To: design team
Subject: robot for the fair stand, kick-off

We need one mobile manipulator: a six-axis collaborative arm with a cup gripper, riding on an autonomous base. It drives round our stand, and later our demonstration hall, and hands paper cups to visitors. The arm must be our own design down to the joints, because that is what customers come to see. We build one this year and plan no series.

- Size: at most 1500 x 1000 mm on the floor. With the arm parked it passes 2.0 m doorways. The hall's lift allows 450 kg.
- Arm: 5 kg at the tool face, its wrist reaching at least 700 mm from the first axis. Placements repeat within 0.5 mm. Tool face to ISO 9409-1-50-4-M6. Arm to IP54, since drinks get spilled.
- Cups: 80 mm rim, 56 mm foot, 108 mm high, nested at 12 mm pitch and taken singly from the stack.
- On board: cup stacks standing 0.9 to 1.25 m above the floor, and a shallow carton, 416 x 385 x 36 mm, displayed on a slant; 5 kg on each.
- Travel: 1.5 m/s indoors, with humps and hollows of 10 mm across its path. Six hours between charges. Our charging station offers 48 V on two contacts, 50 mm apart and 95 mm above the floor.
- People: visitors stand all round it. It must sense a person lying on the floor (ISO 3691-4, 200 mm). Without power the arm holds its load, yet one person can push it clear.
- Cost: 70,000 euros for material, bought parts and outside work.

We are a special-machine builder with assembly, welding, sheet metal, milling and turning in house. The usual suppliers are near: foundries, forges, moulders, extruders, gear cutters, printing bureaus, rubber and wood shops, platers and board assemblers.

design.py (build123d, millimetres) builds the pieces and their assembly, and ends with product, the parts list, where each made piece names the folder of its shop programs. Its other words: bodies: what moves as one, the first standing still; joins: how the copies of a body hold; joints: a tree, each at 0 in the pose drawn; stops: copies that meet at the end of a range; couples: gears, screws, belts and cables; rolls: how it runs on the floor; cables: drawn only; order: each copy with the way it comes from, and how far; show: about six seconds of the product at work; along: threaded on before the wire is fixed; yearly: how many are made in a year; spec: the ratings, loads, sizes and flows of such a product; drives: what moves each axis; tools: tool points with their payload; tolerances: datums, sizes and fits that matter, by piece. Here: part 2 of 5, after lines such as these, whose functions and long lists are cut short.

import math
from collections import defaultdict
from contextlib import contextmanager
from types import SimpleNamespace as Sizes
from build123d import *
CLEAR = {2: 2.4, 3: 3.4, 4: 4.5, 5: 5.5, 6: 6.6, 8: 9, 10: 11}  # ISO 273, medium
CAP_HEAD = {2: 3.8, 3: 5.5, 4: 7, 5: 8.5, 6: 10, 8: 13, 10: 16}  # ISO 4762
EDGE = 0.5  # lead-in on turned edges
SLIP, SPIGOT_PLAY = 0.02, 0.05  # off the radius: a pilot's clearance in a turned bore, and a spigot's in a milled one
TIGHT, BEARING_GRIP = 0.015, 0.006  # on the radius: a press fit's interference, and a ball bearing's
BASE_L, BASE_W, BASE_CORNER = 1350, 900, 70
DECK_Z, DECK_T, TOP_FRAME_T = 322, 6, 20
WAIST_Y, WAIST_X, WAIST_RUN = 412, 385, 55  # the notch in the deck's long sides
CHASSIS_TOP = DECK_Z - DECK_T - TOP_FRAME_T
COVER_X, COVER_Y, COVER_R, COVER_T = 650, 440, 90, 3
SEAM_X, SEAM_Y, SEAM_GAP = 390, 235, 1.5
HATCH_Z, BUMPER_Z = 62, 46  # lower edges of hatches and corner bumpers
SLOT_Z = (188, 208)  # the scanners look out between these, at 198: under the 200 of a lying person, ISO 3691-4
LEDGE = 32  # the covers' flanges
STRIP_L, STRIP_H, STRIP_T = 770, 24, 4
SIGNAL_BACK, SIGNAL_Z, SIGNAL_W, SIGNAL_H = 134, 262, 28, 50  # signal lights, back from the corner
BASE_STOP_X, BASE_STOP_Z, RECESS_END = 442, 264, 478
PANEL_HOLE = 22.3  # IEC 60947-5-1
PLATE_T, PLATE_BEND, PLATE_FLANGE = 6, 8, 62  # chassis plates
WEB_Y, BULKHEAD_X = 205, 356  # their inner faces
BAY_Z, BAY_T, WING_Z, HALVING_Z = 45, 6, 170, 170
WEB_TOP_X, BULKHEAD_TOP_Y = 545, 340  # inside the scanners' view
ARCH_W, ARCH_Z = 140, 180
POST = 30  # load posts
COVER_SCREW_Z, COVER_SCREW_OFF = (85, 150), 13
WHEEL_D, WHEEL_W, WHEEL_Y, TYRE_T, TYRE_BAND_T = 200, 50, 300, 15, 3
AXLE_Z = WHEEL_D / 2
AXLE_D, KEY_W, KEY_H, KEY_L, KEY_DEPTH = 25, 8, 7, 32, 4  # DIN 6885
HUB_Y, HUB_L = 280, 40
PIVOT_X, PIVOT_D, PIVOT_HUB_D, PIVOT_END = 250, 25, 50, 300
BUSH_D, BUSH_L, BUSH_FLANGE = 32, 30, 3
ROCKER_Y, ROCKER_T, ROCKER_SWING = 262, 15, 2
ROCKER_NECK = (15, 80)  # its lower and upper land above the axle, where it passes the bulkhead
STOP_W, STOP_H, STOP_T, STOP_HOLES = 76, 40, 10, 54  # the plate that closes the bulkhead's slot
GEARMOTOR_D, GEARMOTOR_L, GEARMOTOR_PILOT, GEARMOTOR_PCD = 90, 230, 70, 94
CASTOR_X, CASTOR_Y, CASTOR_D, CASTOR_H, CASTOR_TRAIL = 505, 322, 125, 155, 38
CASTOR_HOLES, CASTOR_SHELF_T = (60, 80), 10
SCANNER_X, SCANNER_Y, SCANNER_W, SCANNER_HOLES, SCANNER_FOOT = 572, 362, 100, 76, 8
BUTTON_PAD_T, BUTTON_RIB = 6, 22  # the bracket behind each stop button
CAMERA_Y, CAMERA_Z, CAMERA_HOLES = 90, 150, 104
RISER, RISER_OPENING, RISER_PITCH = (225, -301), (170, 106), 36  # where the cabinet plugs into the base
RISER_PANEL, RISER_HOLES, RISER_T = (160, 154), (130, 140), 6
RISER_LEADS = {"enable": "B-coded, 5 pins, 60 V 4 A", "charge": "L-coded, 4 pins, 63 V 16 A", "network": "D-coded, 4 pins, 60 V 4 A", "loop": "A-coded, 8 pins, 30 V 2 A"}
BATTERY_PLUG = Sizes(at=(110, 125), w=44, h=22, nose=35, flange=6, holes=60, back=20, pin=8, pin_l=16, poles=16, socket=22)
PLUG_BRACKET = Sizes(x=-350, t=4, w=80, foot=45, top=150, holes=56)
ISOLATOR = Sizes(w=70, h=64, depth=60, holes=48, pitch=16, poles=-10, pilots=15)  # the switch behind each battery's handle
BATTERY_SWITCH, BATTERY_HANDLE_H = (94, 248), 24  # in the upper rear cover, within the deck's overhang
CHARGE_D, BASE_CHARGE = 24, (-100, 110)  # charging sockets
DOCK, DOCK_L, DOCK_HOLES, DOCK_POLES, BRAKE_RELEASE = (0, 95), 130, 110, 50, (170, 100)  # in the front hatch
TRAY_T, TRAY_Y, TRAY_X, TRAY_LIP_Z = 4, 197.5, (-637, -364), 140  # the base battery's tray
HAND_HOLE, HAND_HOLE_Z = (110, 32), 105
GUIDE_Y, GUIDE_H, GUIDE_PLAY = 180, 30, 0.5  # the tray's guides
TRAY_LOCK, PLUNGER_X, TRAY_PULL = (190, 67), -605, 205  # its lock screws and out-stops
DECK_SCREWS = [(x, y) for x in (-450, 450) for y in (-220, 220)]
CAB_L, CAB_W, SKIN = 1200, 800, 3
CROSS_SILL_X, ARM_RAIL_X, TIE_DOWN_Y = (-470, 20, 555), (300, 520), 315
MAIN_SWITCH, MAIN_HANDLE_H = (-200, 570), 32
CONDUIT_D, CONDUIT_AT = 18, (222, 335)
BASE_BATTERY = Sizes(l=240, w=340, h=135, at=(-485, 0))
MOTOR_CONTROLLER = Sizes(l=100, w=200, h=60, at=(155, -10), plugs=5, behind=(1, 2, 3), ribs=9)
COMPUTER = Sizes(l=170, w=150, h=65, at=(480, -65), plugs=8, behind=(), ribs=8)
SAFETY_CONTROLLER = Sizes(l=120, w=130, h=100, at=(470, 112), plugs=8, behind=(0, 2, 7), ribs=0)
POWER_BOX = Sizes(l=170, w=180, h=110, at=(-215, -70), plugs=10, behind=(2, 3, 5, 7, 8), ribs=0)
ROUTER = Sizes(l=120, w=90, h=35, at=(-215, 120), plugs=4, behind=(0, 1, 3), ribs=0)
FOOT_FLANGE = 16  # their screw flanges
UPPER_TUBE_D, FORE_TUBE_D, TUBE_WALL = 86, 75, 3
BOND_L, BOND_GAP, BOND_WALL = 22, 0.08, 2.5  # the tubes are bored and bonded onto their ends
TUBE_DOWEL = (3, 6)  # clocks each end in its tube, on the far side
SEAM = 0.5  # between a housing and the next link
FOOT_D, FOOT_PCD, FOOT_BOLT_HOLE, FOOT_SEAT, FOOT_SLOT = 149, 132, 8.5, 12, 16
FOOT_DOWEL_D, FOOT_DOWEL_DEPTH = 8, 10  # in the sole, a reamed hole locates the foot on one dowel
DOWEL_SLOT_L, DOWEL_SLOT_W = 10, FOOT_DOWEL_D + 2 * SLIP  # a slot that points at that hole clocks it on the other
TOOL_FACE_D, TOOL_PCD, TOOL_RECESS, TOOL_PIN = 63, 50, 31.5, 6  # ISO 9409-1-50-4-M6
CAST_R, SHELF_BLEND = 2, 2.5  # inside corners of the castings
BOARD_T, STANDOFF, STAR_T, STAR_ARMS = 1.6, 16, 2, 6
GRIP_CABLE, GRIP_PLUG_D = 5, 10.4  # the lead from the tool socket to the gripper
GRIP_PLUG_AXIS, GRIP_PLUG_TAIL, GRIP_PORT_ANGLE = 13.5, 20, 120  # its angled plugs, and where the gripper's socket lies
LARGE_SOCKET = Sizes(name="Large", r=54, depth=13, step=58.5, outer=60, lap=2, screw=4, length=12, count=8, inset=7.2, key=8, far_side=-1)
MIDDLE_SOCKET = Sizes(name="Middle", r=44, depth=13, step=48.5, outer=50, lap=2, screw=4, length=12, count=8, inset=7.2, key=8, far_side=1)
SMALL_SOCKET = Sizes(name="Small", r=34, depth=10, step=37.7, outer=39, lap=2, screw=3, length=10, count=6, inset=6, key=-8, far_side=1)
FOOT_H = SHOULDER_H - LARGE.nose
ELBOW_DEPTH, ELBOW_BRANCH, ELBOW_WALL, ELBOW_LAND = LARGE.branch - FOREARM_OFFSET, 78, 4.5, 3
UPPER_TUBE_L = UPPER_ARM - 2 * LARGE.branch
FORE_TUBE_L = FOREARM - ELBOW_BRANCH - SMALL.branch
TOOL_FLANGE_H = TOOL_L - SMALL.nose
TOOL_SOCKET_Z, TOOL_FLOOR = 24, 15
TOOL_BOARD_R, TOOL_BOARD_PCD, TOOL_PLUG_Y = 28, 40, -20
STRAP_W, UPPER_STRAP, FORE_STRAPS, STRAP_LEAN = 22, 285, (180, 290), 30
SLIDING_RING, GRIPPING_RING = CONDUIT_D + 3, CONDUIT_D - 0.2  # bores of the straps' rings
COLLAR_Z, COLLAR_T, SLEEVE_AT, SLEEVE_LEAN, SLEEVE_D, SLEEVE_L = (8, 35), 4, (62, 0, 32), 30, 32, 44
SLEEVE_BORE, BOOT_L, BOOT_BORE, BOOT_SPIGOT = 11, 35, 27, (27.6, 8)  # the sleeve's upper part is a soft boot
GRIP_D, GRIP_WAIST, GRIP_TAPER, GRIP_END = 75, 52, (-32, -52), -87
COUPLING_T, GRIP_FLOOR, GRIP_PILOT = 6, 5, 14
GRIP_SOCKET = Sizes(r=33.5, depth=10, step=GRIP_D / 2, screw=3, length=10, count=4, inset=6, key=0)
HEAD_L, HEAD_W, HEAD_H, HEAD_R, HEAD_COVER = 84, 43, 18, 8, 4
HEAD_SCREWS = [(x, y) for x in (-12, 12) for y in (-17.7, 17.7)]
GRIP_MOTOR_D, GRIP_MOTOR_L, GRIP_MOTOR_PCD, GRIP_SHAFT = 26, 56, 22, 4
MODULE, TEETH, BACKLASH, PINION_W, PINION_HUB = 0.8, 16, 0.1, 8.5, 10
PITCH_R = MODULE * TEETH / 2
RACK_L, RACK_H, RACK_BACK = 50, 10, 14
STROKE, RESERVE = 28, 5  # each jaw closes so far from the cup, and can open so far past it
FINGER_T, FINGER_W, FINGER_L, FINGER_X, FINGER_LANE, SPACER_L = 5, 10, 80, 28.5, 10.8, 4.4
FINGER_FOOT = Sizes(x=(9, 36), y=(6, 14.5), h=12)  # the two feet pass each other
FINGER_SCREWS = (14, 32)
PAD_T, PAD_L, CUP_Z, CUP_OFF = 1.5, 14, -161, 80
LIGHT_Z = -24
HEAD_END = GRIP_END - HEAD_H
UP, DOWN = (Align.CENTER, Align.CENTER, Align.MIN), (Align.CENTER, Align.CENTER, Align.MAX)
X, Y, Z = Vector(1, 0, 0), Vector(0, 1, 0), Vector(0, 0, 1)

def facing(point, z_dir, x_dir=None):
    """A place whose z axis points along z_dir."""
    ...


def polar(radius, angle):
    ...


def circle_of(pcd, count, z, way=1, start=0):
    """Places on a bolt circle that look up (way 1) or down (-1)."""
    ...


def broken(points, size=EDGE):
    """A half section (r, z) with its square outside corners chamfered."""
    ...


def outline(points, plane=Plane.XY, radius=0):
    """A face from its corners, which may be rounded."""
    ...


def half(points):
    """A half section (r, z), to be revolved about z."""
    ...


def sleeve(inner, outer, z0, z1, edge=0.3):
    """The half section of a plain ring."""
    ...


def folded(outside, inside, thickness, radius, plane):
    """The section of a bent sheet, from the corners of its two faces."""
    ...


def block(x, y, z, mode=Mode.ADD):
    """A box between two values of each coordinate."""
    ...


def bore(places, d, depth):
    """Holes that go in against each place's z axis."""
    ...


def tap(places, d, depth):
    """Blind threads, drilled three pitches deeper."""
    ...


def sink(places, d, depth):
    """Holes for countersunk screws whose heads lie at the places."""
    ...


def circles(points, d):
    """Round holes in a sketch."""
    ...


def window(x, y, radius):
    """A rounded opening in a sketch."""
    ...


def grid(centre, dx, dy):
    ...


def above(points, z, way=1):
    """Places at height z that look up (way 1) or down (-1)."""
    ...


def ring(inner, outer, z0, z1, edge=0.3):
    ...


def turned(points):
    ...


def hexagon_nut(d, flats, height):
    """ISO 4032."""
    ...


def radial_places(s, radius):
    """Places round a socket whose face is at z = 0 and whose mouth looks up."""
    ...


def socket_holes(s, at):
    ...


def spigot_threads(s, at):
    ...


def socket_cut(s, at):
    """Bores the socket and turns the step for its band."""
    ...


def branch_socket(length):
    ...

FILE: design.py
# ================================================================ arm: foot, tubes, elbow and tool flange
def foot_profile():
    s = LARGE_SOCKET
    floor = FOOT_H - s.depth
    return broken([(55, 0), (FOOT_D / 2, 0), (FOOT_D / 2, 10), (s.outer, floor - 8), (s.outer, floor), (s.step, floor), (s.step, FOOT_H), (s.r, FOOT_H),
                   (s.r, floor), (48, floor), (48, floor - 8), (55, floor - 16)])


FOOT_SLOT_AT = LARGE_SOCKET.step + 0.2 + FOOT_SLOT / 2


def make_foot():
    with BuildPart() as part:
        revolve(half(foot_profile()), Axis.Z)
        with BuildSketch(Plane.XY.offset(FOOT_SEAT)):
            with PolarLocations(FOOT_SLOT_AT + 10, 4, 45):
                SlotCenterToCenter(20, FOOT_SLOT)
        extrude(amount=FOOT_H, mode=Mode.SUBTRACT)
        bore(circle_of(FOOT_PCD, 4, FOOT_SEAT, start=45), FOOT_BOLT_HOLE, FOOT_SEAT)
        bore(above([(-FOOT_PCD / 2, 0)], 0, -1), FOOT_DOWEL_D, FOOT_DOWEL_DEPTH)
        with BuildSketch():
            with Locations((FOOT_PCD / 2, 0)):
                SlotOverall(DOWEL_SLOT_L, DOWEL_SLOT_W)
        extrude(amount=FOOT_DOWEL_DEPTH, mode=Mode.SUBTRACT)
        socket_holes(LARGE_SOCKET, Pos(0, 0, FOOT_H))
    return part.part


LARGE_END, MIDDLE_END, SMALL_END = (LARGE_SOCKET, UPPER_TUBE_D), (MIDDLE_SOCKET, FORE_TUBE_D), (SMALL_SOCKET, FORE_TUBE_D)


def flare_end(s, d):
    """How far the plain tube stays from a socket's face."""
    return s.lap + 5 + s.outer - d / 2


def tube_end_profile(s, d):
    """The spigot, the flare and the stub that is bonded into the tube; the socket's face is at z = 0."""
    lap, room, foot, stub = SEAM + s.lap, s.r - s.length + 1, flare_end(s, d), d / 2 - BOND_WALL
    return broken([(s.r - SPIGOT_PLAY, -s.depth), (s.r - SPIGOT_PLAY, SEAM), (s.step, SEAM), (s.step, lap), (s.outer - 0.5, lap), (s.outer - 0.5, lap + 3), (d / 2, foot - 0.5), (d / 2, foot),
                   (stub - BOND_GAP, foot), (stub - BOND_GAP, foot + BOND_L), (stub - 3.5, foot + BOND_L), (stub - 3.5, foot - 2), (room, 0), (room, -s.depth)], 0.4)


def tube_dowel(s, d):
    """Where the dowel lies in the tube's surface."""
    return facing((s.far_side * d / 2, 0, flare_end(s, d) + BOND_L / 2), X * s.far_side)


def tube_end(s, d):
    with BuildPart() as part:
        revolve(half(tube_end_profile(s, d)), Axis.Z)
        bore(radial_places(s, s.r), s.screw, s.length)
        bore([tube_dowel(s, d)], TUBE_DOWEL[0], 10)
    return part.part


def make_large_tube_end():
    return tube_end(*LARGE_END)


def make_middle_tube_end():
    return tube_end(*MIDDLE_END)


def make_small_tube_end():
    return tube_end(*SMALL_END)


def link_tube_profile(first, second, length):
    r, low, high = first[1] / 2, flare_end(*first), length - flare_end(*second)
    seat, inner, deep = r - BOND_WALL, r - TUBE_WALL, BOND_L + 1
    return broken([(seat, low), (r, low), (r, high), (seat, high), (seat, high - deep), (inner, high - deep - 1), (inner, low + deep + 1), (seat, low + deep)], 0.3)


def tube_ends(first, second, length):
    """Each end's sizes, and the place of its socket's face."""
    return (first, Location()), (second, facing((0, 0, length), -Z, X))


def link_tube(*tube):
    with BuildPart() as part:
        revolve(half(link_tube_profile(*tube)), Axis.Z)
        bore([at * tube_dowel(*end) for end, at in tube_ends(*tube)], TUBE_DOWEL[0], 2 * TUBE_WALL)
    return part.part


UPPER_TUBE, FORE_TUBE = (LARGE_END, LARGE_END, UPPER_TUBE_L), (MIDDLE_END, SMALL_END, FORE_TUBE_L)


def make_upper_arm_tube():
    return link_tube(*UPPER_TUBE)


def make_forearm_tube():
    return link_tube(*FORE_TUBE)


ELBOW_SOCKETS = ((LARGE_SOCKET, facing((0, 0, -ELBOW_DEPTH), -Z, X)), (MIDDLE_SOCKET, branch_socket(ELBOW_BRANCH)))


def elbow_bend(wall):
    """The bend between the two sockets: circles fanned about a line just outside its throat."""
    run, rise = ELBOW_BRANCH - MIDDLE_SOCKET.depth - ELBOW_LAND, ELBOW_DEPTH - LARGE_SOCKET.depth - ELBOW_LAND
    sections = []
    for k in range(5):
        share = (1 - math.cos(math.pi * k / 4)) / 2
        across, up = polar(1, 90 * k / 4)
        reach = run + (rise - run) * share
        radius = LARGE_SOCKET.outer + (MIDDLE_SOCKET.outer - LARGE_SOCKET.outer) * share - 0.4 - wall
        sections.append(Wire.make_circle(radius, Plane((run - reach * across, 0, reach * up - rise), Y, (up, 0, across))))
    return Solid.make_loft(sections)


def elbow_body(stock=0):
    with BuildPart() as part:
        add(elbow_bend(0))
        for s, at in ELBOW_SOCKETS:
            with Locations(at * Pos(0, 0, stock)):
                Cylinder(s.outer, s.depth + ELBOW_LAND + stock, align=DOWN)
    return part.part


def elbow_room(past=5):
    with BuildPart() as part:
        add(elbow_bend(ELBOW_WALL))
        for s, at in ELBOW_SOCKETS:
            with Locations(at * Pos(0, 0, past)):
                Cylinder(s.r - 3, s.depth + ELBOW_LAND + past, align=DOWN)
        fillet([edge for edge in part.edges().filter_by(GeomType.BSPLINE) if edge.is_closed], CAST_R)
    return part.part


def make_elbow():
    with BuildPart() as part:
        add(elbow_body())
        add(elbow_room(), mode=Mode.SUBTRACT)
        for s, at in ELBOW_SOCKETS:
            socket_cut(s, at)
    return part.part


def tool_flange_profile():
    s, top = SMALL_SOCKET, TOOL_FLANGE_H
    return broken([(0, 6), (TOOL_RECESS / 2, 6), (TOOL_RECESS / 2, 0), (TOOL_FACE_D / 2, 0), (TOOL_FACE_D / 2, 6.5), (s.outer, 6.5), (s.outer, top - s.depth),
                   (s.step, top - s.depth), (s.step, top), (s.r, top), (s.r, top - s.depth), (s.r - 2, top - s.depth), (s.r - 2, TOOL_FLOOR), (0, TOOL_FLOOR)])


TOOL_PORT = facing((0, -SMALL_SOCKET.outer, TOOL_SOCKET_Z), -Y, -Z)
TOOL_PIN_AT = (TOOL_PCD / 2, 0)
TOOL_BOARD_SCREWS = [polar(TOOL_BOARD_PCD / 2, a) for a in (90, 200, 340)]
TOOL_BOARD_Z = TOOL_FLOOR + SPACER_L


def make_tool_flange():
    """Its face is ISO 9409-1-50-4-M6."""
    with BuildPart() as part:
        revolve(half(tool_flange_profile()), Axis.Z)
        tap(circle_of(TOOL_PCD, 4, 0, -1, 45), 6, 10)
        bore(above([TOOL_PIN_AT], 0, -1), TOOL_PIN, 8)
        tap(above(TOOL_BOARD_SCREWS, TOOL_FLOOR), 3, 7)
        bore([TOOL_PORT], 8, 9)
        socket_holes(SMALL_SOCKET, Pos(0, 0, TOOL_FLANGE_H))
    return part.part


def make_tool_board():
    """Makes the tool socket's fused and switched 24 V from the bus, and has its inputs and outputs.."""
    with BuildPart() as part:
        with BuildSketch():
            Circle(TOOL_BOARD_R)
            circles(TOOL_BOARD_SCREWS, 3.2)
        extrude(amount=BOARD_T)
    return part.part


def panel_connector(thread):
    """M8 with eight pins, IEC 61076-2-104."""
    return turned([(0, -thread), (4, -thread), (4, 0), (5.5, 0), (5.5, 2), (4, 2), (4, 8), (0, 8)])


def make_tool_socket():
    return panel_connector(9)


def strap(tube_d, ring_d):
    """Round the tube, with a ring for the conduit, which slides on the upper arm and is gripped on the forearm."""
    eye = (tube_d / 2 + 5 + CONDUIT_D / 2, 0)
    with BuildPart() as part:
        with BuildSketch():
            Circle(tube_d / 2 + 2.5)
            with Locations(eye):
                Circle(CONDUIT_D / 2 + 4.5)
            Circle(tube_d / 2 - 0.1, mode=Mode.SUBTRACT)
            circles([eye], ring_d)
        extrude(amount=STRAP_W / 2, both=True)
    return part.part


def make_upper_arm_strap():
    return strap(UPPER_TUBE_D, SLIDING_RING)


def make_forearm_strap():
    return strap(FORE_TUBE_D, GRIPPING_RING)


SLEEVE = Location(SLEEVE_AT, (0, SLEEVE_LEAN, 0))
BOOT_SEAT = SLEEVE * Pos(0, 0, SLEEVE_L / 2 - BOOT_L)
COLLAR_SCREW = facing((-SMALL_SOCKET.outer - 8, -7, sum(COLLAR_Z) / 2), -Y)


def make_cable_collar():
    """Slit, and drawn shut on the tool flange by one screw; its sleeve can lead a tool's hose. All that is hard on it passes 25 under the wrist, the finger gap of ISO 13854."""
    r, (low, high) = SMALL_SOCKET.outer, COLLAR_Z
    with BuildPart() as part:
        with Locations((0, 0, low)):
            Cylinder(r + COLLAR_T, high - low, align=UP)
        block((r, SLEEVE_AT[0] - 5), (-9, 9), (low + 4, low + 15))
        block((-r - 14, -r), (-7, 7), (low + 6, high - 6))
        with Locations(BOOT_SEAT):
            Cylinder(SLEEVE_D / 2 + 0.3, BOOT_L, align=UP, mode=Mode.SUBTRACT)
            Cylinder(SLEEVE_D / 2, SLEEVE_L - BOOT_L, align=DOWN)
        revolve(BOOT_SEAT * sleeve(0, BOOT_SPIGOT[0] / 2, -1, BOOT_SPIGOT[1], EDGE), Axis(BOOT_SEAT))
        bore([SLEEVE], SLEEVE_BORE, SLEEVE_L)
        Hole(r)
        block((-r - 15, 0), (-1, 1), (low, high), Mode.SUBTRACT)
        bore([COLLAR_SCREW], CLEAR[4], 14)
        bore([TOOL_PORT * Pos(0, 0, 6)], 15, 9)
    return part.part


def make_cable_boot():
    """Stretched onto the collar's spigot; it folds aside before a finger."""
    return ring(BOOT_BORE / 2, SLEEVE_D / 2, 0, BOOT_L)


def make_nut():
    return hexagon_nut(4, 7, 3.2)


# ================================================================ gripper; the jaws move along x
GRIP_FACE = Pos(0, 0, -COUPLING_T) * Rot(0, 0, 45)
COUPLING_END = -COUPLING_T - GRIP_SOCKET.depth
COUPLING_SEAT = -8
GRIP_MOTOR_SCREWS = circle_of(GRIP_MOTOR_PCD, 3, GRIP_END + 0.1, -1)
GRIP_PORT = Rot(0, 0, GRIP_PORT_ANGLE) * facing((GRIP_D / 2, 0, LIGHT_Z), X, Y)
GRIP_LIGHT = facing((GRIP_D / 2, 0, LIGHT_Z), X)


def coupling_profile():
    pilot = TOOL_RECESS / 2 - SLIP
    return broken([(11, 3), (pilot, 3), (pilot, 0), (GRIP_D / 2, 0), (GRIP_D / 2, -COUPLING_T), (GRIP_SOCKET.r - SLIP, -COUPLING_T),
                   (GRIP_SOCKET.r - SLIP, COUPLING_END), (11, COUPLING_END)])


def make_gripper_coupling():
    with BuildPart() as part:
        revolve(half(coupling_profile()), Axis.Z)
        screws = circle_of(TOOL_PCD, 4, COUPLING_END, -1, 45)
        bore(screws, CAP_HEAD[6] + 1, COUPLING_SEAT - COUPLING_END)
        bore(screws, CLEAR[6], -COUPLING_END)
        with BuildSketch():
            with Locations(TOOL_PIN_AT):
                SlotOverall(TOOL_PIN + 2, TOOL_PIN + 2 * SPIGOT_PLAY)  # points at the pilot, which alone centres the coupling
        extrude(amount=-6.5, mode=Mode.SUBTRACT)
        spigot_threads(GRIP_SOCKET, GRIP_FACE)
    return part.part


def gripper_body_profile():
    r, (high, low), floor = GRIP_D / 2, GRIP_TAPER, GRIP_END + GRIP_FLOOR
    return broken([(0, GRIP_END), (GRIP_WAIST / 2, GRIP_END), (GRIP_WAIST / 2, low), (r, high), (r, -COUPLING_T), (GRIP_SOCKET.r, -COUPLING_T),
                   (GRIP_SOCKET.r, high + 1), (16, low - 4), (16, floor), (0, floor)])


def make_gripper_body():
    with BuildPart() as part:
        revolve(half(gripper_body_profile()), Axis.Z)
        bore([facing((0, 0, GRIP_END), -Z)], GRIP_PILOT, GRIP_FLOOR)
        socket_holes(GRIP_SOCKET, GRIP_FACE)
        sink(GRIP_MOTOR_SCREWS, 3, GRIP_FLOOR)
        tap(above(HEAD_SCREWS, GRIP_END, -1), 3, 9)
        bore([GRIP_PORT], 8, 6)
        bore([GRIP_LIGHT], 10, 6)
    return part.part


def make_status_light():
    return turned([(0, -7), (5, -7), (5, 0), (8, 0), (8, 1.5), (5.5, 3.5), (0, 4)])


def make_gripper_socket():
    return panel_connector(6)


def make_gripper_plug():
    """One at each end of the gripper's lead, which leaves along x."""
    with BuildPart() as part:
        revolve(half([(4, 2), (GRIP_PLUG_D / 2, 2), (GRIP_PLUG_D / 2, 9), (4.5, 9), (4.5, GRIP_PLUG_AXIS + 4.5), (0, GRIP_PLUG_AXIS + 4.5), (0, 8), (4, 8)]), Axis.Z)
        with Locations(facing((0, 0, GRIP_PLUG_AXIS), X)):
            Cylinder(3.8, GRIP_PLUG_TAIL, align=UP)
    return part.part


def make_gripper_motor():
    floor = GRIP_END + GRIP_FLOOR
    with BuildPart() as part:
        revolve(half(broken([(GRIP_SHAFT / 2 + 0.1, floor - 2), (GRIP_PILOT / 2 - SLIP, floor - 2), (GRIP_PILOT / 2 - SLIP, floor), (GRIP_MOTOR_D / 2 + 1, floor), (GRIP_MOTOR_D / 2 + 1, floor + 24),
                             (GRIP_MOTOR_D / 2, floor + 24), (GRIP_MOTOR_D / 2, floor + GRIP_MOTOR_L), (0, floor + GRIP_MOTOR_L), (0, floor + 10), (GRIP_SHAFT / 2 + 0.1, floor + 10)])), Axis.Z)
        bore(circle_of(GRIP_MOTOR_PCD, 3, floor, -1), 3, 6.5)
    return part.part


PINION_Z = HEAD_END + 0.7
SET_SCREW_Z = PINION_Z + PINION_W + 3.5


def make_gripper_motor_shaft():
    with BuildPart() as part:
        revolve(sleeve(0, GRIP_SHAFT / 2 - 0.01, PINION_Z, GRIP_END + GRIP_FLOOR + 9.9), Axis.Z)
        block((1.5, 3), (-3, 3), (PINION_Z, GRIP_END), Mode.SUBTRACT)
    return part.part


def pinion_outline():
    """Involute teeth of 20 degrees; one looks along x, and one along y."""
    base, tip, root = PITCH_R * math.cos(math.radians(20)), PITCH_R + MODULE, PITCH_R - 1.25 * MODULE
    involute = lambda r: math.tan(math.acos(base / r)) - math.acos(base / r)
    spread = lambda r: math.degrees((math.pi * MODULE - 2 * BACKLASH) / 4 / PITCH_R + involute(PITCH_R) - involute(max(r, base)))
    radii = [root, *(base + (tip - base) * k / 4 for k in range(5))]
    return [polar(r, 360 * k / TEETH + side * spread(r)) for k in range(TEETH) for side in (-1, 1) for r in radii[::-side]]


def pinion_profile():
    top, tip = PINION_Z + PINION_W, PITCH_R + MODULE
    return [(GRIP_SHAFT / 2, PINION_Z), (tip, PINION_Z), (tip, top), (PINION_HUB / 2 - 0.2, top), (PINION_HUB / 2 - 0.2, top + 7), (GRIP_SHAFT / 2, top + 7)]


def make_pinion():
    with BuildPart() as part:
        extrude(outline(pinion_outline(), Plane.XY.offset(PINION_Z)), PINION_W, dir=Z)
        with Locations((0, 0, PINION_Z + PINION_W)):
            Cylinder(PINION_HUB / 2 - 0.2, 7, align=UP)
        bore([facing((0, 0, PINION_Z), -Z)], GRIP_SHAFT, 2 * PINION_W)
        bore([facing((PINION_HUB / 2, 0, SET_SCREW_Z), X)], 3, PINION_HUB / 2)
    return part.part


def make_set_screw():
    """ISO 4026 M3 x 4."""
    return ring(0, 1.5, -4, 0)


RACK_X0 = STROKE + 8.4 - RACK_L  # the rack's inner end with the cup held; both ends lie in a tooth


def make_rack():
    pitch, flank = math.pi * MODULE, math.tan(math.radians(20))
    with BuildPart() as part:
        block((RACK_X0, RACK_X0 + RACK_L), (PITCH_R - MODULE, RACK_BACK), (HEAD_END, HEAD_END + RACK_H))
        with BuildSketch(Plane.XY.offset(HEAD_END)):
            with Locations(*[(k * pitch, PITCH_R) for k in range(-5, 17)]):
                wide, narrow = pitch / 4 + 2 * MODULE * flank, pitch / 4 - 1.25 * MODULE * flank
                Polygon((-wide, -2 * MODULE), (wide, -2 * MODULE), (narrow, 1.25 * MODULE), (-narrow, 1.25 * MODULE), align=None)
        extrude(amount=RACK_H, mode=Mode.SUBTRACT)
        bore(above([(x, FINGER_LANE) for x in FINGER_SCREWS], HEAD_END, -1), 3, RACK_H)
    return part.part


PINION_ROOM = PITCH_R + MODULE + 0.8
GUIDE_ROOM = 0.08  # on each side of a rack; the coats take 0.03 of it
CHANNEL = (2 * (RACK_X0 + RACK_L), PITCH_R - MODULE - GUIDE_ROOM, RACK_BACK + GUIDE_ROOM)  # length, inner and outer wall
CHANNEL_H = RACK_H + 2 * GUIDE_ROOM


def make_gripper_head():
    """The racks slide in its channels and on the cover; both are hard anodised, coated with PTFE and greased."""
    with BuildPart() as part:
        with BuildSketch(Plane.XY.offset(HEAD_END)):
            RectangleRounded(HEAD_L, HEAD_W, HEAD_R)
            circles(HEAD_SCREWS, CLEAR[3])
            Circle(PINION_ROOM, mode=Mode.SUBTRACT)
        extrude(amount=HEAD_H)
        with BuildSketch(Plane.XY.offset(HEAD_END)):
            length, inner, outer = CHANNEL
            with Locations((0, (inner + outer) / 2), (0, -(inner + outer) / 2)):
                Rectangle(length + HEAD_L, outer - inner)
        extrude(amount=CHANNEL_H, mode=Mode.SUBTRACT)
    return part.part


def make_gripper_cover():
    """Its slots end the jaws' travel."""
    first, last = FINGER_SCREWS[0] - STROKE, FINGER_SCREWS[1] + RESERVE
    with BuildPart() as part:
        with BuildSketch(Plane.XY.offset(HEAD_END - HEAD_COVER)):
            RectangleRounded(HEAD_L, HEAD_W, HEAD_R)
            circles(HEAD_SCREWS, CLEAR[3])
            with Locations(*[(side * (first + last) / 2, side * FINGER_LANE) for side in (-1, 1)]):
                SlotCenterToCenter(last - first - 0.4, 5.4, mode=Mode.SUBTRACT)
        extrude(amount=HEAD_COVER)
    return part.part


def make_spacer():
    return ring(1.6, 2.5, 0, SPACER_L, 0.1)


FINGER_TOP = HEAD_END - SPACER_L


def make_finger():
    blade, foot = (FINGER_X, FINGER_X + FINGER_T), (FINGER_TOP - FINGER_FOOT.h, FINGER_TOP)
    with BuildPart() as part:
        block(blade, (-FINGER_W / 2, FINGER_W / 2), (FINGER_TOP - FINGER_L, FINGER_TOP))
        block(blade, (0, FINGER_LANE), foot)
        block(FINGER_FOOT.x, FINGER_FOOT.y, foot)
        bore(above([(x, FINGER_LANE) for x in FINGER_SCREWS], FINGER_TOP), CLEAR[3], FINGER_FOOT.h)
    return part.part


def make_finger_pad():
    with BuildPart() as part:
        with BuildSketch():
            RectangleRounded(PAD_L, FINGER_W, 1.5)
        extrude(amount=PAD_T)
    return part.part


# ================================================================ base: chassis
CHASSIS_X, CHASSIS_Y = COVER_X - COVER_T, COVER_Y - COVER_T  # where the covers bear
WEB_OUT, BULKHEAD_OUT = WEB_Y + PLATE_T, BULKHEAD_X + PLATE_T
POSTS = grid((0, 0), 2 * BULKHEAD_X - POST, 2 * WEB_Y - POST)
SIDE_SCREWS = [(sx * (SEAM_X + off), z) for sx in (-1, 1) for off in (-COVER_SCREW_OFF, COVER_SCREW_OFF) for z in COVER_SCREW_Z]
END_SCREWS = [(sy * (SEAM_Y + off), z) for sy in (-1, 1) for off in (-COVER_SCREW_OFF, COVER_SCREW_OFF) for z in COVER_SCREW_Z]


def channel(half_span, inner, across):
    """A plate with a flange at each end; across tells whether it spans y."""
    turn = (lambda a, b: (b, a)) if across else (lambda a, b: (a, b))
    tip, span = inner + PLATE_FLANGE, half_span - PLATE_T
    outside = [turn(-half_span, tip), turn(-half_span, inner), turn(half_span, inner), turn(half_span, tip)]
    inside = [turn(-span, tip), turn(-span, inner + PLATE_T), turn(span, inner + PLATE_T), turn(span, tip)]
    extrude(folded(outside, inside, PLATE_T, PLATE_BEND, Plane.XY.offset(BAY_Z)), CHASSIS_TOP - BAY_Z, dir=Z)

def web(side):
    """Runs the length of the base; side -1 is the near one."""
    with BuildPart() as part:
        channel(CHASSIS_X, WEB_Y, False)
        for sx in (-1, 1):
            block((sx * WEB_TOP_X, sx * COVER_X), (0, COVER_Y), (WING_Z, DECK_Z), Mode.SUBTRACT)
        with BuildSketch(Plane.XZ.offset(-WEB_OUT)):
            with Locations((0, BAY_Z)):
                RectangleRounded(ARCH_W, 2 * (ARCH_Z - BAY_Z), 50)
            with Locations(*[(sx * (BULKHEAD_X + PLATE_T / 2), CHASSIS_TOP) for sx in (-1, 1)]):
                Rectangle(PLATE_T + 0.3, 2 * (CHASSIS_TOP - HALVING_Z))
            with Locations((-205, 210), (205, 210)):
                RectangleRounded(190, 100, 20)
            with Locations((-455, 244), (455, 244)):
                RectangleRounded(120, 72, 12)
            with Locations((PIVOT_X, AXLE_Z)):
                Circle(PIVOT_D / 2)
        extrude(amount=PLATE_T, mode=Mode.SUBTRACT)
        bore([facing((sx * CHASSIS_X, y, z), X * sx) for sx in (-1, 1) for y, z in END_SCREWS if y > 0], 5, PLATE_T)
        if side < 0:
            mirror(about=Plane.XZ, mode=Mode.REPLACE)
    return part.part


def make_far_web():
    return web(1)


def make_near_web():
    return web(-1)


def land_height(land, x, swing):
    """Where a land of the rocker's neck lies at x when the castor's end has risen by swing."""
    return AXLE_Z + land / math.cos(math.radians(swing)) + (x - PIVOT_X) * math.tan(math.radians(swing))


# The rocker swings between the roof of its slot and a plate that closes the slot below it.
SLOT_ROOF, STOP_TOP = land_height(ROCKER_NECK[1], BULKHEAD_OUT, ROCKER_SWING), land_height(ROCKER_NECK[0], BULKHEAD_OUT + STOP_T, -ROCKER_SWING)
STOP_SCREWS = [(ROCKER_Y + ROCKER_T / 2 + side * STOP_HOLES / 2, STOP_TOP - STOP_H / 2) for side in (-1, 1)]


def make_bulkhead():
    with BuildPart() as part:
        channel(CHASSIS_Y, BULKHEAD_X, True)
        for sy in (-1, 1):
            block((0, COVER_X), (sy * BULKHEAD_TOP_Y, sy * COVER_Y), (WING_Z, DECK_Z), Mode.SUBTRACT)
        with BuildSketch(Plane.YZ.offset(BULKHEAD_X)):
            with Locations(*[(sy * (WEB_Y + PLATE_T / 2), BAY_Z) for sy in (-1, 1)]):
                Rectangle(PLATE_T + 0.3, 2 * (HALVING_Z - BAY_Z))
            with Locations(*[(sy * (ROCKER_Y + ROCKER_T / 2), BAY_Z) for sy in (-1, 1)]):
                RectangleRounded(ROCKER_T + 14, 2 * (SLOT_ROOF - BAY_Z), 6)
            with Locations(*[(sy * y, z) for sy in (-1, 1) for y, z in STOP_SCREWS]):
                Circle(CLEAR[8] / 2)
            with Locations((0, 185)):
                RectangleRounded(320, 190, 15)
        extrude(amount=PLATE_T, mode=Mode.SUBTRACT)
        bore([facing((x, sy * CHASSIS_Y, z), Y * sy) for sy in (-1, 1) for x, z in SIDE_SCREWS if x > 0], 5, PLATE_T)
    return part.part


def box_screws(unit):
    return grid(unit.at, unit.l - 30, unit.w + FOOT_FLANGE)


FRONT_UNITS, REAR_UNITS = (MOTOR_CONTROLLER, COMPUTER, SAFETY_CONTROLLER), (POWER_BOX, ROUTER)
BRACKET_SCREWS = [(PLUG_BRACKET.x + PLUG_BRACKET.foot / 2, BATTERY_PLUG.at[0] + side * PLUG_BRACKET.holes / 2) for side in (-1, 1)]


def bay_floor(side, units, more=()):
    with BuildPart() as part:
        with BuildSketch():
            with Locations((side * (ARCH_W / 2 + CHASSIS_X - 20) / 2, 0)):
                RectangleRounded(CHASSIS_X - 20 - ARCH_W / 2, 2 * WEB_OUT - 4, 6)
            circles([*more, *(p for unit in units for p in box_screws(unit))], 5)
        extrude(amount=BAY_T)
    return part.part


def make_front_bay_floor():
    return bay_floor(1, FRONT_UNITS)


def make_rear_bay_floor():
    return bay_floor(-1, REAR_UNITS, BRACKET_SCREWS)


TRAY_TOP = BAY_Z + TRAY_T
BATTERY_SCREWS = grid(BASE_BATTERY.at, BASE_BATTERY.l - 40, BASE_BATTERY.w - 60)
TRAY_LOCKS = [facing((TRAY_X[0], side * TRAY_LOCK[0], TRAY_LOCK[1]), -X) for side in (-1, 1)]
PLUNGERS = above([(PLUNGER_X, side * TRAY_LOCK[0]) for side in (-1, 1)], BAY_Z + GUIDE_H)


def make_battery_tray():
    """Slides in two guides. Its lip has the hand hole and takes the lock screws; the out-stops run in its slots."""
    (x0, x1), t, waist = TRAY_X, TRAY_T, GUIDE_Y - 2
    with BuildPart() as part:
        extrude(folded([(x1, BAY_Z), (x0, BAY_Z), (x0, TRAY_LIP_Z)], [(x1, TRAY_TOP), (x0 + t, TRAY_TOP), (x0 + t, TRAY_LIP_Z)], t, t, Plane.XZ), TRAY_Y, both=True)
        for side in (-1, 1):
            block((x0, x0 + 3 * t), (side * waist, side * TRAY_Y), (BAY_Z, BAY_Z + 3 * t), Mode.SUBTRACT)  # the bend passes between the guides
        with BuildSketch(Plane.XY.offset(BAY_Z)):
            with Locations(*[(PLUNGER_X + TRAY_PULL / 2, side * TRAY_LOCK[0]) for side in (-1, 1)]):
                SlotCenterToCenter(TRAY_PULL, 6)
        extrude(amount=t, mode=Mode.SUBTRACT)
        with BuildSketch(Plane.YZ.offset(x0)):
            with Locations((0, HAND_HOLE_Z)):
                SlotOverall(*HAND_HOLE)
            with Locations(BASE_CHARGE):
                Circle(CHARGE_D / 2 + 3)
        extrude(amount=t, mode=Mode.SUBTRACT)
        bore(TRAY_LOCKS, CLEAR[6], t)
        sink(above(BATTERY_SCREWS, BAY_Z, -1), 5, t)
    return part.part


GUIDE_X = (TRAY_X[0] + TRAY_T, TRAY_X[1] - 4)


def tray_guide(side):
    with BuildPart() as part:
        block(GUIDE_X, (side * GUIDE_Y, side * WEB_Y), (BAY_Z, BAY_Z + GUIDE_H))
        block(GUIDE_X, (0, side * (TRAY_Y + GUIDE_PLAY)), (BAY_Z, TRAY_TOP + GUIDE_PLAY), Mode.SUBTRACT)
        tap([TRAY_LOCKS[side > 0] * Pos(0, 0, -TRAY_T)], 6, 14)
        bore([PLUNGERS[side > 0]], 10, GUIDE_H)
    return part.part


def make_far_tray_guide():
    return tray_guide(1)


def make_near_tray_guide():
    return tray_guide(-1)


BATTERY_PORT = facing((PLUG_BRACKET.x, *BATTERY_PLUG.at), -X, Y)
PLUG_THREADS = above([(side * BATTERY_PLUG.holes / 2, 0) for side in (-1, 1)], 0, -1)
PLUG_SCREWS = [BATTERY_PORT * at * Pos(0, 0, PLUG_BRACKET.t) for at in PLUG_THREADS]


def make_plug_bracket():
    """Stands behind the rear bulkhead's window and holds the plug that the battery slides onto."""
    b, p = PLUG_BRACKET, BATTERY_PLUG
    x, toe, z = b.x + b.t, b.x + b.foot, BAY_Z + b.t
    with BuildPart() as part:
        extrude(folded([(toe, BAY_Z), (b.x, BAY_Z), (b.x, b.top)], [(toe, z), (x, z), (x, b.top)], b.t, b.t, Plane.XZ.offset(-p.at[0])), b.w / 2, both=True)
        with BuildSketch(Plane(BATTERY_PORT)):
            RectangleRounded(p.w + 1, p.h + 1, 4)
        extrude(amount=-b.t, mode=Mode.SUBTRACT)
        bore(PLUG_SCREWS, CLEAR[4], b.t)
        bore(above(BRACKET_SCREWS, z), CLEAR[5], b.t)
    return part.part


def make_battery_plug():
    """A drawer connector: its nose floats 1.5 each way in its flange and finds the battery's socket before its two pins mate; they part as the tray is drawn."""
    p = BATTERY_PLUG
    with BuildPart() as part:
        with BuildSketch(Plane.XY.offset(-p.back)):
            RectangleRounded(p.w, p.h, 4)
        extrude(amount=p.back + p.nose)
        chamfer(part.edges().group_by(Axis.Z)[-1], 2.5)
        with BuildSketch():
            RectangleRounded(p.holes + 12, p.h + 8, 4)
        extrude(amount=p.flange)
        with Locations((0, 0, p.nose)), GridLocations(p.poles, 0, 2, 1):
            Cylinder(p.pin / 2, p.pin_l, align=UP)
        chamfer(part.edges().group_by(Axis.Z)[-1], 1)
        bore(PLUG_THREADS, 4, p.flange)
    return part.part


def make_plunger_body():
    """Index plunger M10 x 1; its pin can be parked drawn back."""
    with BuildPart() as part:
        Cylinder(5, 25, align=DOWN)
        with BuildSketch():
            RegularPolygon(6, 6, major_radius=False)
        extrude(amount=5)
        Hole(2.55)
    return part.part


def make_plunger_pin():
    return turned([(0, -29.5), (2.1, -29.5), (2.5, -29), (2.5, 5), (6, 5), (10, 15), (10, 19), (7, 22), (0, 22)])


def make_load_post():
    with BuildPart() as part:
        Box(POST, POST, CHASSIS_TOP - BAY_Z, align=UP)
        tap([Pos(0, 0, CHASSIS_TOP - BAY_Z)], 10, 24)
    return part.part


def castor_shelf(x0, y0):
    """About the castor's swivel axis."""
    with BuildPart() as part:
        with BuildSketch():
            add(outline([(x0, y0), (60, y0), (60, 56), (x0, 56)], radius=3))
            circles(grid((0, 0), *CASTOR_HOLES), 8)
        extrude(amount=CASTOR_SHELF_T / 2, both=True)
    return part.part


def make_castor_shelf():
    return castor_shelf(BULKHEAD_OUT - CASTOR_X, WEB_OUT - CASTOR_Y)


def make_rocker_shelf():
    return castor_shelf(-65, ROCKER_Y - 10 - CASTOR_Y)


GEARMOTOR_SCREWS = [polar(GEARMOTOR_PCD / 2, 45 + 90 * k) for k in range(4)]


def make_rocker():
    """About the wheel's axle: the gearmotor at one end, the castor's shelf under the other."""
    seat, tip, (low, high) = CASTOR_H + CASTOR_SHELF_T - AXLE_Z, CASTOR_X + 50, ROCKER_NECK
    with BuildPart() as part:
        with BuildSketch():
            add(outline([(0, -42), (PIVOT_X + 30, -42), (BULKHEAD_X - 10, low), (BULKHEAD_X + 26, low), (BULKHEAD_X + 59, seat), (tip, seat), (tip, seat + 20),
                         (BULKHEAD_X + 50, seat + 32), (BULKHEAD_X + 18, high), (BULKHEAD_X - 14, high), (PIVOT_X + 40, 48), (0, 42)], radius=5))
            Circle(58)
            circles([(0, 0)], GEARMOTOR_PILOT + 0.4)
            circles(GEARMOTOR_SCREWS, CLEAR[8])
            circles([(PIVOT_X, 0)], PIVOT_HUB_D + 0.4)
        extrude(amount=ROCKER_T / 2, both=True)
    return part.part


ROCKER_HUB_L = PIVOT_END - WEB_OUT - 2 * BUSH_FLANGE - 0.6
CROSS_SHAFT = broken([(0, -PIVOT_END), (PIVOT_D / 2 - 0.025, -PIVOT_END), (PIVOT_D / 2 - 0.025, PIVOT_END), (0, PIVOT_END)], 1)
END_WASHER_D, END_WASHER_T = 44, 5


def rocker_hub_profile(stock=0):
    r = BUSH_D / 2 - stock
    return broken([(r, 0), (PIVOT_HUB_D / 2, 0), (PIVOT_HUB_D / 2, ROCKER_HUB_L), (r, ROCKER_HUB_L)], 1)


def make_rocker_hub():
    return turned(rocker_hub_profile())


def make_rocker_bush():
    """Flanged bronze bush, ISO 4379."""
    r, outer = PIVOT_D / 2 + 0.02, BUSH_D / 2 + 0.025
    return turned(broken([(r, BUSH_FLANGE - BUSH_L), (outer, BUSH_FLANGE - BUSH_L), (outer, 0), (outer + 4, 0), (outer + 4, BUSH_FLANGE), (r, BUSH_FLANGE)]))


def make_cross_shaft():
    with BuildPart() as part:
        revolve(half(CROSS_SHAFT), Axis.Z)
        tap([facing((0, 0, way * PIVOT_END), Z * way) for way in (-1, 1)], 8, 19)
    return part.part


def make_end_washer():
    with BuildPart() as part:
        with BuildSketch():
            Circle(END_WASHER_D / 2)
            circles([(0, 0)], CLEAR[8])
        extrude(amount=END_WASHER_T)
    return part.part


def make_rocker_stop():
    with BuildPart() as part:
        with BuildSketch():
            RectangleRounded(STOP_W, STOP_H, 4)
            circles([(side * STOP_HOLES / 2, 0) for side in (-1, 1)], 8)
        extrude(amount=STOP_T)
    return part.part


# ================================================================ base: wheels; z is the axle, at the base's y
GEARMOTOR_PLUG = (GEARMOTOR_D / 2 + 10, 0, ROCKER_Y - 205)


def make_gearmotor():
    r, face = GEARMOTOR_D / 2, ROCKER_Y
    with BuildPart() as part:
        revolve(half(broken([(0, face - GEARMOTOR_L), (r - 7, face - GEARMOTOR_L), (r - 7, face - 190), (r, face - 190), (r, face - 88), (r - 4, face - 88), (r - 4, face - 80),
                             (r, face - 80), (r, face - 16), (55, face - 16), (55, face), (GEARMOTOR_PILOT / 2, face), (GEARMOTOR_PILOT / 2, face + 10),
                             (17.6, face + 10), (17.6, face - 40), (0, face - 40)], 1)), Axis.Z)
        with Locations(GEARMOTOR_PLUG):
            Box(26, 24, 26, align=(Align.MAX, Align.CENTER, Align.CENTER))  # one socket for power, brake and encoder
        bore(above(GEARMOTOR_SCREWS, face), 8, 16)
    return part.part


def key_seat(depth):
    return Plane((AXLE_D / 2 - KEY_DEPTH, 0, HUB_Y + HUB_L / 2), Z, X).offset(depth)


def make_gearmotor_shaft():
    end = HUB_Y + HUB_L - 1
    with BuildPart() as part:
        revolve(half(broken([(0, ROCKER_Y - 39.9), (17.5, ROCKER_Y - 39.9), (17.5, HUB_Y), (AXLE_D / 2 - 0.01, HUB_Y), (AXLE_D / 2 - 0.01, end), (0, end)])), Axis.Z)
        with BuildSketch(key_seat(0)):
            SlotOverall(KEY_L, KEY_W - 2 * TIGHT)  # P9
        extrude(amount=KEY_H, mode=Mode.SUBTRACT)
        bore([Pos(0, 0, end)], 8, 19)
    return part.part


def make_key():
    with BuildPart() as part:
        with BuildSketch(key_seat(0)):
            SlotOverall(KEY_L, KEY_W)
        extrude(amount=KEY_H)
    return part.part


RIM_R = WHEEL_D / 2 - TYRE_T
WHEEL_HUB = broken([(AXLE_D / 2, HUB_Y), (28, HUB_Y), (28, WHEEL_Y - 3), (RIM_R + TYRE_BAND_T, WHEEL_Y - 3), (RIM_R + TYRE_BAND_T, WHEEL_Y), (RIM_R - BOND_GAP, WHEEL_Y),
                    (RIM_R - BOND_GAP, WHEEL_Y + WHEEL_W), (RIM_R - 8, WHEEL_Y + WHEEL_W), (RIM_R - 8, HUB_Y + HUB_L), (AXLE_D / 2, HUB_Y + HUB_L)], 1)
KEYWAY_TO = AXLE_D / 2 + KEY_H - KEY_DEPTH + 0.3


def make_wheel_hub():
    with BuildPart() as part:
        revolve(half(WHEEL_HUB), Axis.Z)
        block((0, KEYWAY_TO), (-KEY_W / 2, KEY_W / 2), (HUB_Y, HUB_Y + HUB_L), Mode.SUBTRACT)
    return part.part


def make_tyre_band():
    return ring(RIM_R, RIM_R + TYRE_BAND_T, WHEEL_Y, WHEEL_Y + WHEEL_W)


def make_tyre():
    return ring(RIM_R + TYRE_BAND_T, WHEEL_D / 2, WHEEL_Y, WHEEL_Y + WHEEL_W, 3)


CASTOR_AXLE = (-CASTOR_TRAIL, 0, CASTOR_D / 2 - CASTOR_H)


def make_castor_plate():
    with BuildPart() as part:
        with BuildSketch():
            RectangleRounded(85, 100, 7.5)
            circles(grid((0, 0), *CASTOR_HOLES), CLEAR[8])
        extrude(amount=-3)
        revolve(half([(0, -3), (23, -3), (29.5, -8.4), (6, -8.4), (6, -17.1), (9, -17.1), (6, -20), (0, -20)]), Axis.Z)
    return part.part


def make_castor_fork():
    with BuildPart() as part:
        with BuildSketch(Plane.YZ):
            with Locations((0, -14 - CASTOR_H)):
                RectangleRounded(50, 2 * CASTOR_H, 7.5)
                RectangleRounded(44, 2 * CASTOR_H - 6, 4.5, mode=Mode.SUBTRACT)
        extrude(amount=CASTOR_D, both=True)
        x, _, z = CASTOR_AXLE
        extrude(outline([(-32, -13), (32, -13), (32, -27), (x + 8, z - 13), (x - 13, z - 13), (x - 13, z + 10)], Plane.XZ), CASTOR_D, both=True, mode=Mode.INTERSECT)
        revolve(half([(0, -14), (32, -14), (29.5, -8.5), (0, -8.5)]), Axis.Z)
        bore([Location()], 12.2, 18)
        with Locations(facing(CASTOR_AXLE, Y)):
            Cylinder(5, 66)
            with Locations((0, 0, 28), (0, 0, -28)):
                Cylinder(8.5, 6)
    return part.part


def make_castor_wheel():
    r = CASTOR_D / 2
    side = [(5.1, 21.8), (11, 21.8), (11, 7), (41, 7), (41, 18.5), (r - 4, 18.5), (r, 14)]
    with BuildPart() as part:
        revolve(facing(CASTOR_AXLE, Y, X) * half([*side, *[(a, -b) for a, b in side[::-1]]]), Axis(CASTOR_AXLE, Y))
    return part.part


# ================================================================ base: top frame, deck and covers
def deck_outline():
    y = BASE_W / 2
    with BuildSketch() as sketch:
        RectangleRounded(BASE_L, BASE_W, BASE_CORNER)
        for side in (-1, 1):
            notch = [(-WAIST_X - WAIST_RUN, y), (-WAIST_X, WAIST_Y), (WAIST_X, WAIST_Y), (WAIST_X + WAIST_RUN, y)]
            add(outline([(side * a, side * b) for a, b in notch]), mode=Mode.SUBTRACT)
    return sketch.sketch


SIDE_HANGERS = [(x, WAIST_Y - 22) for x in (-300, 0, 300)]
END_HANGERS = [(COVER_X - 22, y) for y in (-150, 150)]
CORNER_HANGER = (COVER_X - 16, SEAM_Y + 55)
BUTTON_HANGERS = [(BASE_STOP_X + side * (BUTTON_RIB + 10), WAIST_Y - 15) for side in (-1, 1)]
SCANNERS = [(side * SCANNER_X, side * SCANNER_Y) for side in (-1, 1)]
SCANNER_SCREWS = [p for at in SCANNERS for p in grid(at, SCANNER_HOLES, SCANNER_HOLES)[1:3]]
TIE_DOWNS = [(x, side * TIE_DOWN_Y) for x in CROSS_SILL_X[::2] for side in (-1, 1)]
HANGERS = [(s * x, s * y) for s in (-1, 1) for x, y in SIDE_HANGERS + END_HANGERS] + grid((0, 0), 2 * CORNER_HANGER[0], 2 * CORNER_HANGER[1])
BUTTON_SCREWS = [p for x, y in BUTTON_HANGERS for p in grid((0, 0), 2 * x, 2 * y)]
RISER_SCREWS = grid(RISER, *RISER_HOLES)
RISER_X, RISER_Y = ((middle - size / 2, middle + size / 2) for middle, size in zip(RISER, RISER_OPENING))
RISER_PORTS = {name: (RISER[0] + (k - (len(RISER_LEADS) - 1) / 2) * RISER_PITCH, RISER[1]) for k, name in enumerate(RISER_LEADS)}


def make_top_frame():
    with BuildPart() as part:
        with BuildSketch():
            add(deck_outline())
            window((-305, 305), (-175, 175), 30)
            for side in (-1, 1):
                window((side * 385, side * 595), (-175, 175), 30)
                window((-330, 330), (side * 240, side * 362), 30)
            circles(HANGERS + BUTTON_SCREWS + SCANNER_SCREWS + DECK_SCREWS + RISER_SCREWS, 5)
            circles(TIE_DOWNS, 8)
            circles(POSTS, CLEAR[10])
        extrude(amount=TOP_FRAME_T)
        bore(above(POSTS, TOP_FRAME_T), 18, 11)
    return part.part


def make_riser_panel():
    """Hangs under a window of the top frame, so that cabinet and deck lift off with every lead of the base in place.."""
    with BuildPart() as part:
        with BuildSketch():
            with Locations(RISER):
                RectangleRounded(*RISER_PANEL, 6)
            circles(RISER_SCREWS, CLEAR[5])
            circles(RISER_PORTS.values(), 16)
        extrude(amount=RISER_T)
    return part.part


def make_deck():
    with BuildPart() as part:
        with BuildSketch():
            add(deck_outline())
            circles(TIE_DOWNS, CLEAR[8])
            window(RISER_X, RISER_Y, 12)
        extrude(amount=DECK_T)
        sink(above(DECK_SCREWS, DECK_T), 5, DECK_T)
    return part.part


def cover(face, width, z0, z1, ledge=LEDGE):
    """A sheet that faces +y, with its top edge folded in."""
    t = COVER_T
    extrude(folded([(face, z0), (face, z1), (face - ledge, z1)], [(face - t, z0), (face - t, z1 - t), (face - ledge, z1 - t)], t, t, Plane.YZ), width / 2, both=True)


STRIP_Z = SLOT_Z[1] + 1 + STRIP_H / 2
STRIP_LEAD = (-270, STRIP_Z)


def make_side_hatch():
    with BuildPart() as part:
        cover(COVER_Y, 2 * SEAM_X - SEAM_GAP, HATCH_Z, SLOT_Z[0])
        bore([facing((x, COVER_Y, z), Y) for x, z in SIDE_SCREWS if abs(x) < SEAM_X], CLEAR[5], COVER_T)
    return part.part


def end_hatch(cameras, holes):
    with BuildPart() as part:
        cover(COVER_X, 2 * SEAM_Y - SEAM_GAP, HATCH_Z, SLOT_Z[0])
        bore([facing((x, COVER_X, z), Y) for x, z in END_SCREWS if abs(x) < SEAM_Y], CLEAR[5], COVER_T)
        for (y, z), d in holes:
            bore([facing((y, COVER_X, z), Y)], d, COVER_T)
        for x in cameras:
            with BuildSketch(Plane.XZ.offset(-COVER_X)):
                with Locations((x, CAMERA_Z)):
                    SlotOverall(84, 20)
                    with GridLocations(CAMERA_HOLES, 0, 2, 1):
                        Circle(CLEAR[4] / 2)
            extrude(amount=COVER_T, mode=Mode.SUBTRACT)
    return part.part


DOCK_SCREWS, DOCK_LEADS = ([(DOCK[0] + side * span / 2, DOCK[1]) for side in (-1, 1)] for span in (DOCK_HOLES, DOCK_POLES))


def make_front_hatch():
    holes = [(BRAKE_RELEASE, PANEL_HOLE), *[(p, CLEAR[4]) for p in DOCK_SCREWS], *[(p, 14) for p in DOCK_LEADS]]
    return end_hatch((-CAMERA_Y, CAMERA_Y), [((-y, z), d) for (y, z), d in holes])


def make_rear_hatch():
    return end_hatch((), [(BASE_CHARGE, CHARGE_D + 2)])


def upper_cover(face, width, hangers, holes=()):
    with BuildPart() as part:
        cover(face, width - SEAM_GAP, SLOT_Z[1], CHASSIS_TOP)
        bore(above(hangers, CHASSIS_TOP), CLEAR[5], COVER_T)
        for (x, z), d in holes:
            bore([facing((x, face, z), Y)], d, COVER_T)
    return part.part


def make_upper_side_cover():
    return upper_cover(WAIST_Y, 2 * SEAM_X, SIDE_HANGERS, [(STRIP_LEAD, 6)])


def upper_end_cover(holes=()):
    return upper_cover(COVER_X, 2 * SEAM_Y, [(y, x) for x, y in END_HANGERS], holes)


def make_upper_end_cover():
    return upper_end_cover()


def isolator_screws(middle=(0, 0)):
    return grid(middle, ISOLATOR.holes, ISOLATOR.holes)


def make_upper_rear_cover():
    return upper_end_cover([(BATTERY_SWITCH, PANEL_HOLE), *[(p, CLEAR[4]) for p in isolator_screws(BATTERY_SWITCH)]])


def corner_plan(inset, z, recess=False):
    """The corner at +x +y, seen from above, so far inside its outer face."""
    x, y, x0, y0 = COVER_X - inset, COVER_Y - inset, SEAM_X + SEAM_GAP / 2, SEAM_Y + SEAM_GAP / 2
    start = [(x0, WAIST_Y - inset), (RECESS_END + inset / 2, WAIST_Y - inset), (RECESS_END + 16 + inset / 2, y)] if recess else [(x0, y)]
    with BuildSketch() as sketch:
        with BuildLine():
            Polyline((x, COVER_Y - COVER_R), (x, y0), (x0, y0), *start, (COVER_X - COVER_R, y))
            RadiusArc((COVER_X - COVER_R, y), (x, COVER_Y - COVER_R), COVER_R - inset)
        make_face()
    return Plane.XY.offset(z) * sketch.face()


def bumper(side):
    """A lower corner cover."""
    top, t = SLOT_Z[0], COVER_T
    with BuildPart() as part:
        extrude(corner_plan(0, BUMPER_Z), top - BUMPER_Z, dir=Z)
        extrude(corner_plan(t, BUMPER_Z), top - t - BUMPER_Z, dir=Z, mode=Mode.SUBTRACT)
        extrude(corner_plan(LEDGE - 2, BUMPER_Z), top - BUMPER_Z, dir=Z, mode=Mode.SUBTRACT)
        extrude(outline([(SEAM_X, BUMPER_Z), (SEAM_X + 75, BUMPER_Z), (SEAM_X, HATCH_Z)], Plane.XZ), COVER_Y, dir=Y, mode=Mode.SUBTRACT)
        extrude(outline([(SEAM_Y, BUMPER_Z), (SEAM_Y + 75, BUMPER_Z), (SEAM_Y, HATCH_Z)], Plane.YZ), COVER_X, dir=X, mode=Mode.SUBTRACT)
        bore([facing((x, COVER_Y, z), Y) for x, z in SIDE_SCREWS if x > SEAM_X] + [facing((COVER_X, y, z), X) for y, z in END_SCREWS if y > SEAM_Y], CLEAR[5], t)
        if side < 0:
            mirror(about=Plane.XZ, mode=Mode.REPLACE)
    return part.part


def make_left_bumper():
    return bumper(1)


def make_right_bumper():
    return bumper(-1)


def signal_places(side):
    return [facing((COVER_X - SIGNAL_BACK, side * COVER_Y, SIGNAL_Z), Y * side, Z), facing((COVER_X, side * (COVER_Y - SIGNAL_BACK - 20), SIGNAL_Z), X, Z)]


def corner_cover(side):
    """An upper corner cover, recessed for its stop button; a pad and two ribs lead a blow on the button into the top frame."""
    low, t = SLOT_Z[1], COVER_T
    with BuildPart() as part:
        extrude(corner_plan(0, low, True), CHASSIS_TOP - low, dir=Z)
        extrude(corner_plan(t, low, True), CHASSIS_TOP - t - low, dir=Z, mode=Mode.SUBTRACT)
        extrude(corner_plan(10, low, True), CHASSIS_TOP - low, dir=Z, mode=Mode.SUBTRACT)
        (x, y), pad, wall, back = CORNER_HANGER, CHASSIS_TOP - BUTTON_PAD_T, WAIST_Y - t / 2, WAIST_Y - 38
        block((x - 9, COVER_X - 5), (y - 10, y + 10), (CHASSIS_TOP - t, CHASSIS_TOP))
        block((BUTTON_HANGERS[0][0] - 9, BUTTON_HANGERS[1][0] + 9), (back, wall), (pad, CHASSIS_TOP))
        for sx in (-1, 1):
            rib = [(wall, pad), (back, pad), (WAIST_Y - 10, low + 12), (wall, low + 12)]
            extrude(outline(rib, Plane.YZ.offset(BASE_STOP_X + sx * BUTTON_RIB)), 2, both=True)
        bore(above([CORNER_HANGER, *BUTTON_HANGERS], CHASSIS_TOP), CLEAR[5], BUTTON_PAD_T)
        bore([facing((BASE_STOP_X, WAIST_Y, BASE_STOP_Z), Y)], PANEL_HOLE, t)
        bore(signal_places(1), 8, t)
        if side < 0:
            mirror(about=Plane.XZ, mode=Mode.REPLACE)
    return part.part


def make_left_corner_cover():
    return corner_cover(1)


def make_right_corner_cover():
    return corner_cover(-1)


# ================================================================ bought electrics
def slab(length, width, height, radius):
    with BuildPart() as part:
        with BuildSketch():
            RectangleRounded(length, width, radius)
        extrude(amount=height)
        chamfer(part.edges().group_by(Axis.Z)[-1], 1)
    return part.part


def make_light_strip():
    return slab(STRIP_L, STRIP_H, STRIP_T, 8)


def make_signal_light():
    return slab(SIGNAL_H, SIGNAL_W, 3, 3)


def button_head(lift):
    return turned([(0, -16), (11, -16), (11, lift), (14, lift), (14, lift + 9), (10, lift + 9), (10, lift + 15), (20, lift + 17), (20, lift + 23), (14, lift + 28), (0, lift + 30)])


def make_stop_button():
    return button_head(0)


def make_lit_stop_button():
    return turned([(0, -16), (11, -16), (11, 8), (12.5, 8), (12.5, 17), (9, 17), (9, 22), (15, 24), (15, 30), (10, 34), (0, 35)])


def make_flat_button():
    return turned([(0, -16), (11, -16), (11, 0), (14.5, 0), (14.5, 7), (13, 9), (11.5, 9), (11.5, 8), (0, 8)])


def make_lit_collar():
    return turned([(11.1, 0), (31, 0), (31, 4), (27, 8), (11.1, 8)])


def make_contact_block():
    """With the ring nut that draws the button against its panel."""
    with BuildPart() as part:
        with Locations((0, 0, -SKIN)):
            Cylinder(14.5, 15, align=DOWN)
        block((-15, 15), (-17, 17), (-44, -18))
        bore([Pos(0, 0, -SKIN)], 22, 14)
    return part.part


def isolator_handle(height):
    """A padlock through its bar holds it off, EN 60204-1."""
    with BuildPart() as part:
        with BuildSketch():
            RectangleRounded(ISOLATOR.h, ISOLATOR.h, 5)
            circles(isolator_screws(), CLEAR[4])
        extrude(amount=6)
        Cylinder(11, 16, align=DOWN)
        Cylinder(24, height / 2, align=UP)
        block((-6, 6), (-26, 26), (height / 2, height))
        bore(above(isolator_screws(), 6), 8.5, 4)
        bore([facing((6, 16, 0.75 * height), X)], 7, 12)
    return part.part


def make_main_switch():
    return isolator_handle(MAIN_HANDLE_H)


def make_battery_switch():
    return isolator_handle(BATTERY_HANDLE_H)


def make_isolator():
    """Its handle's four screws draw it against the panel; its terminals are at the back, under finger guards."""
    i = ISOLATOR
    with BuildPart() as part:
        with BuildSketch(Plane.XY.offset(-SKIN)):
            RectangleRounded(i.w, i.h, 4)
        extrude(amount=-i.depth)
        bore([Pos(0, 0, -SKIN)], PANEL_HOLE, 14)
        bore(above(isolator_screws(), -SKIN), 4, 10)
    return part.part
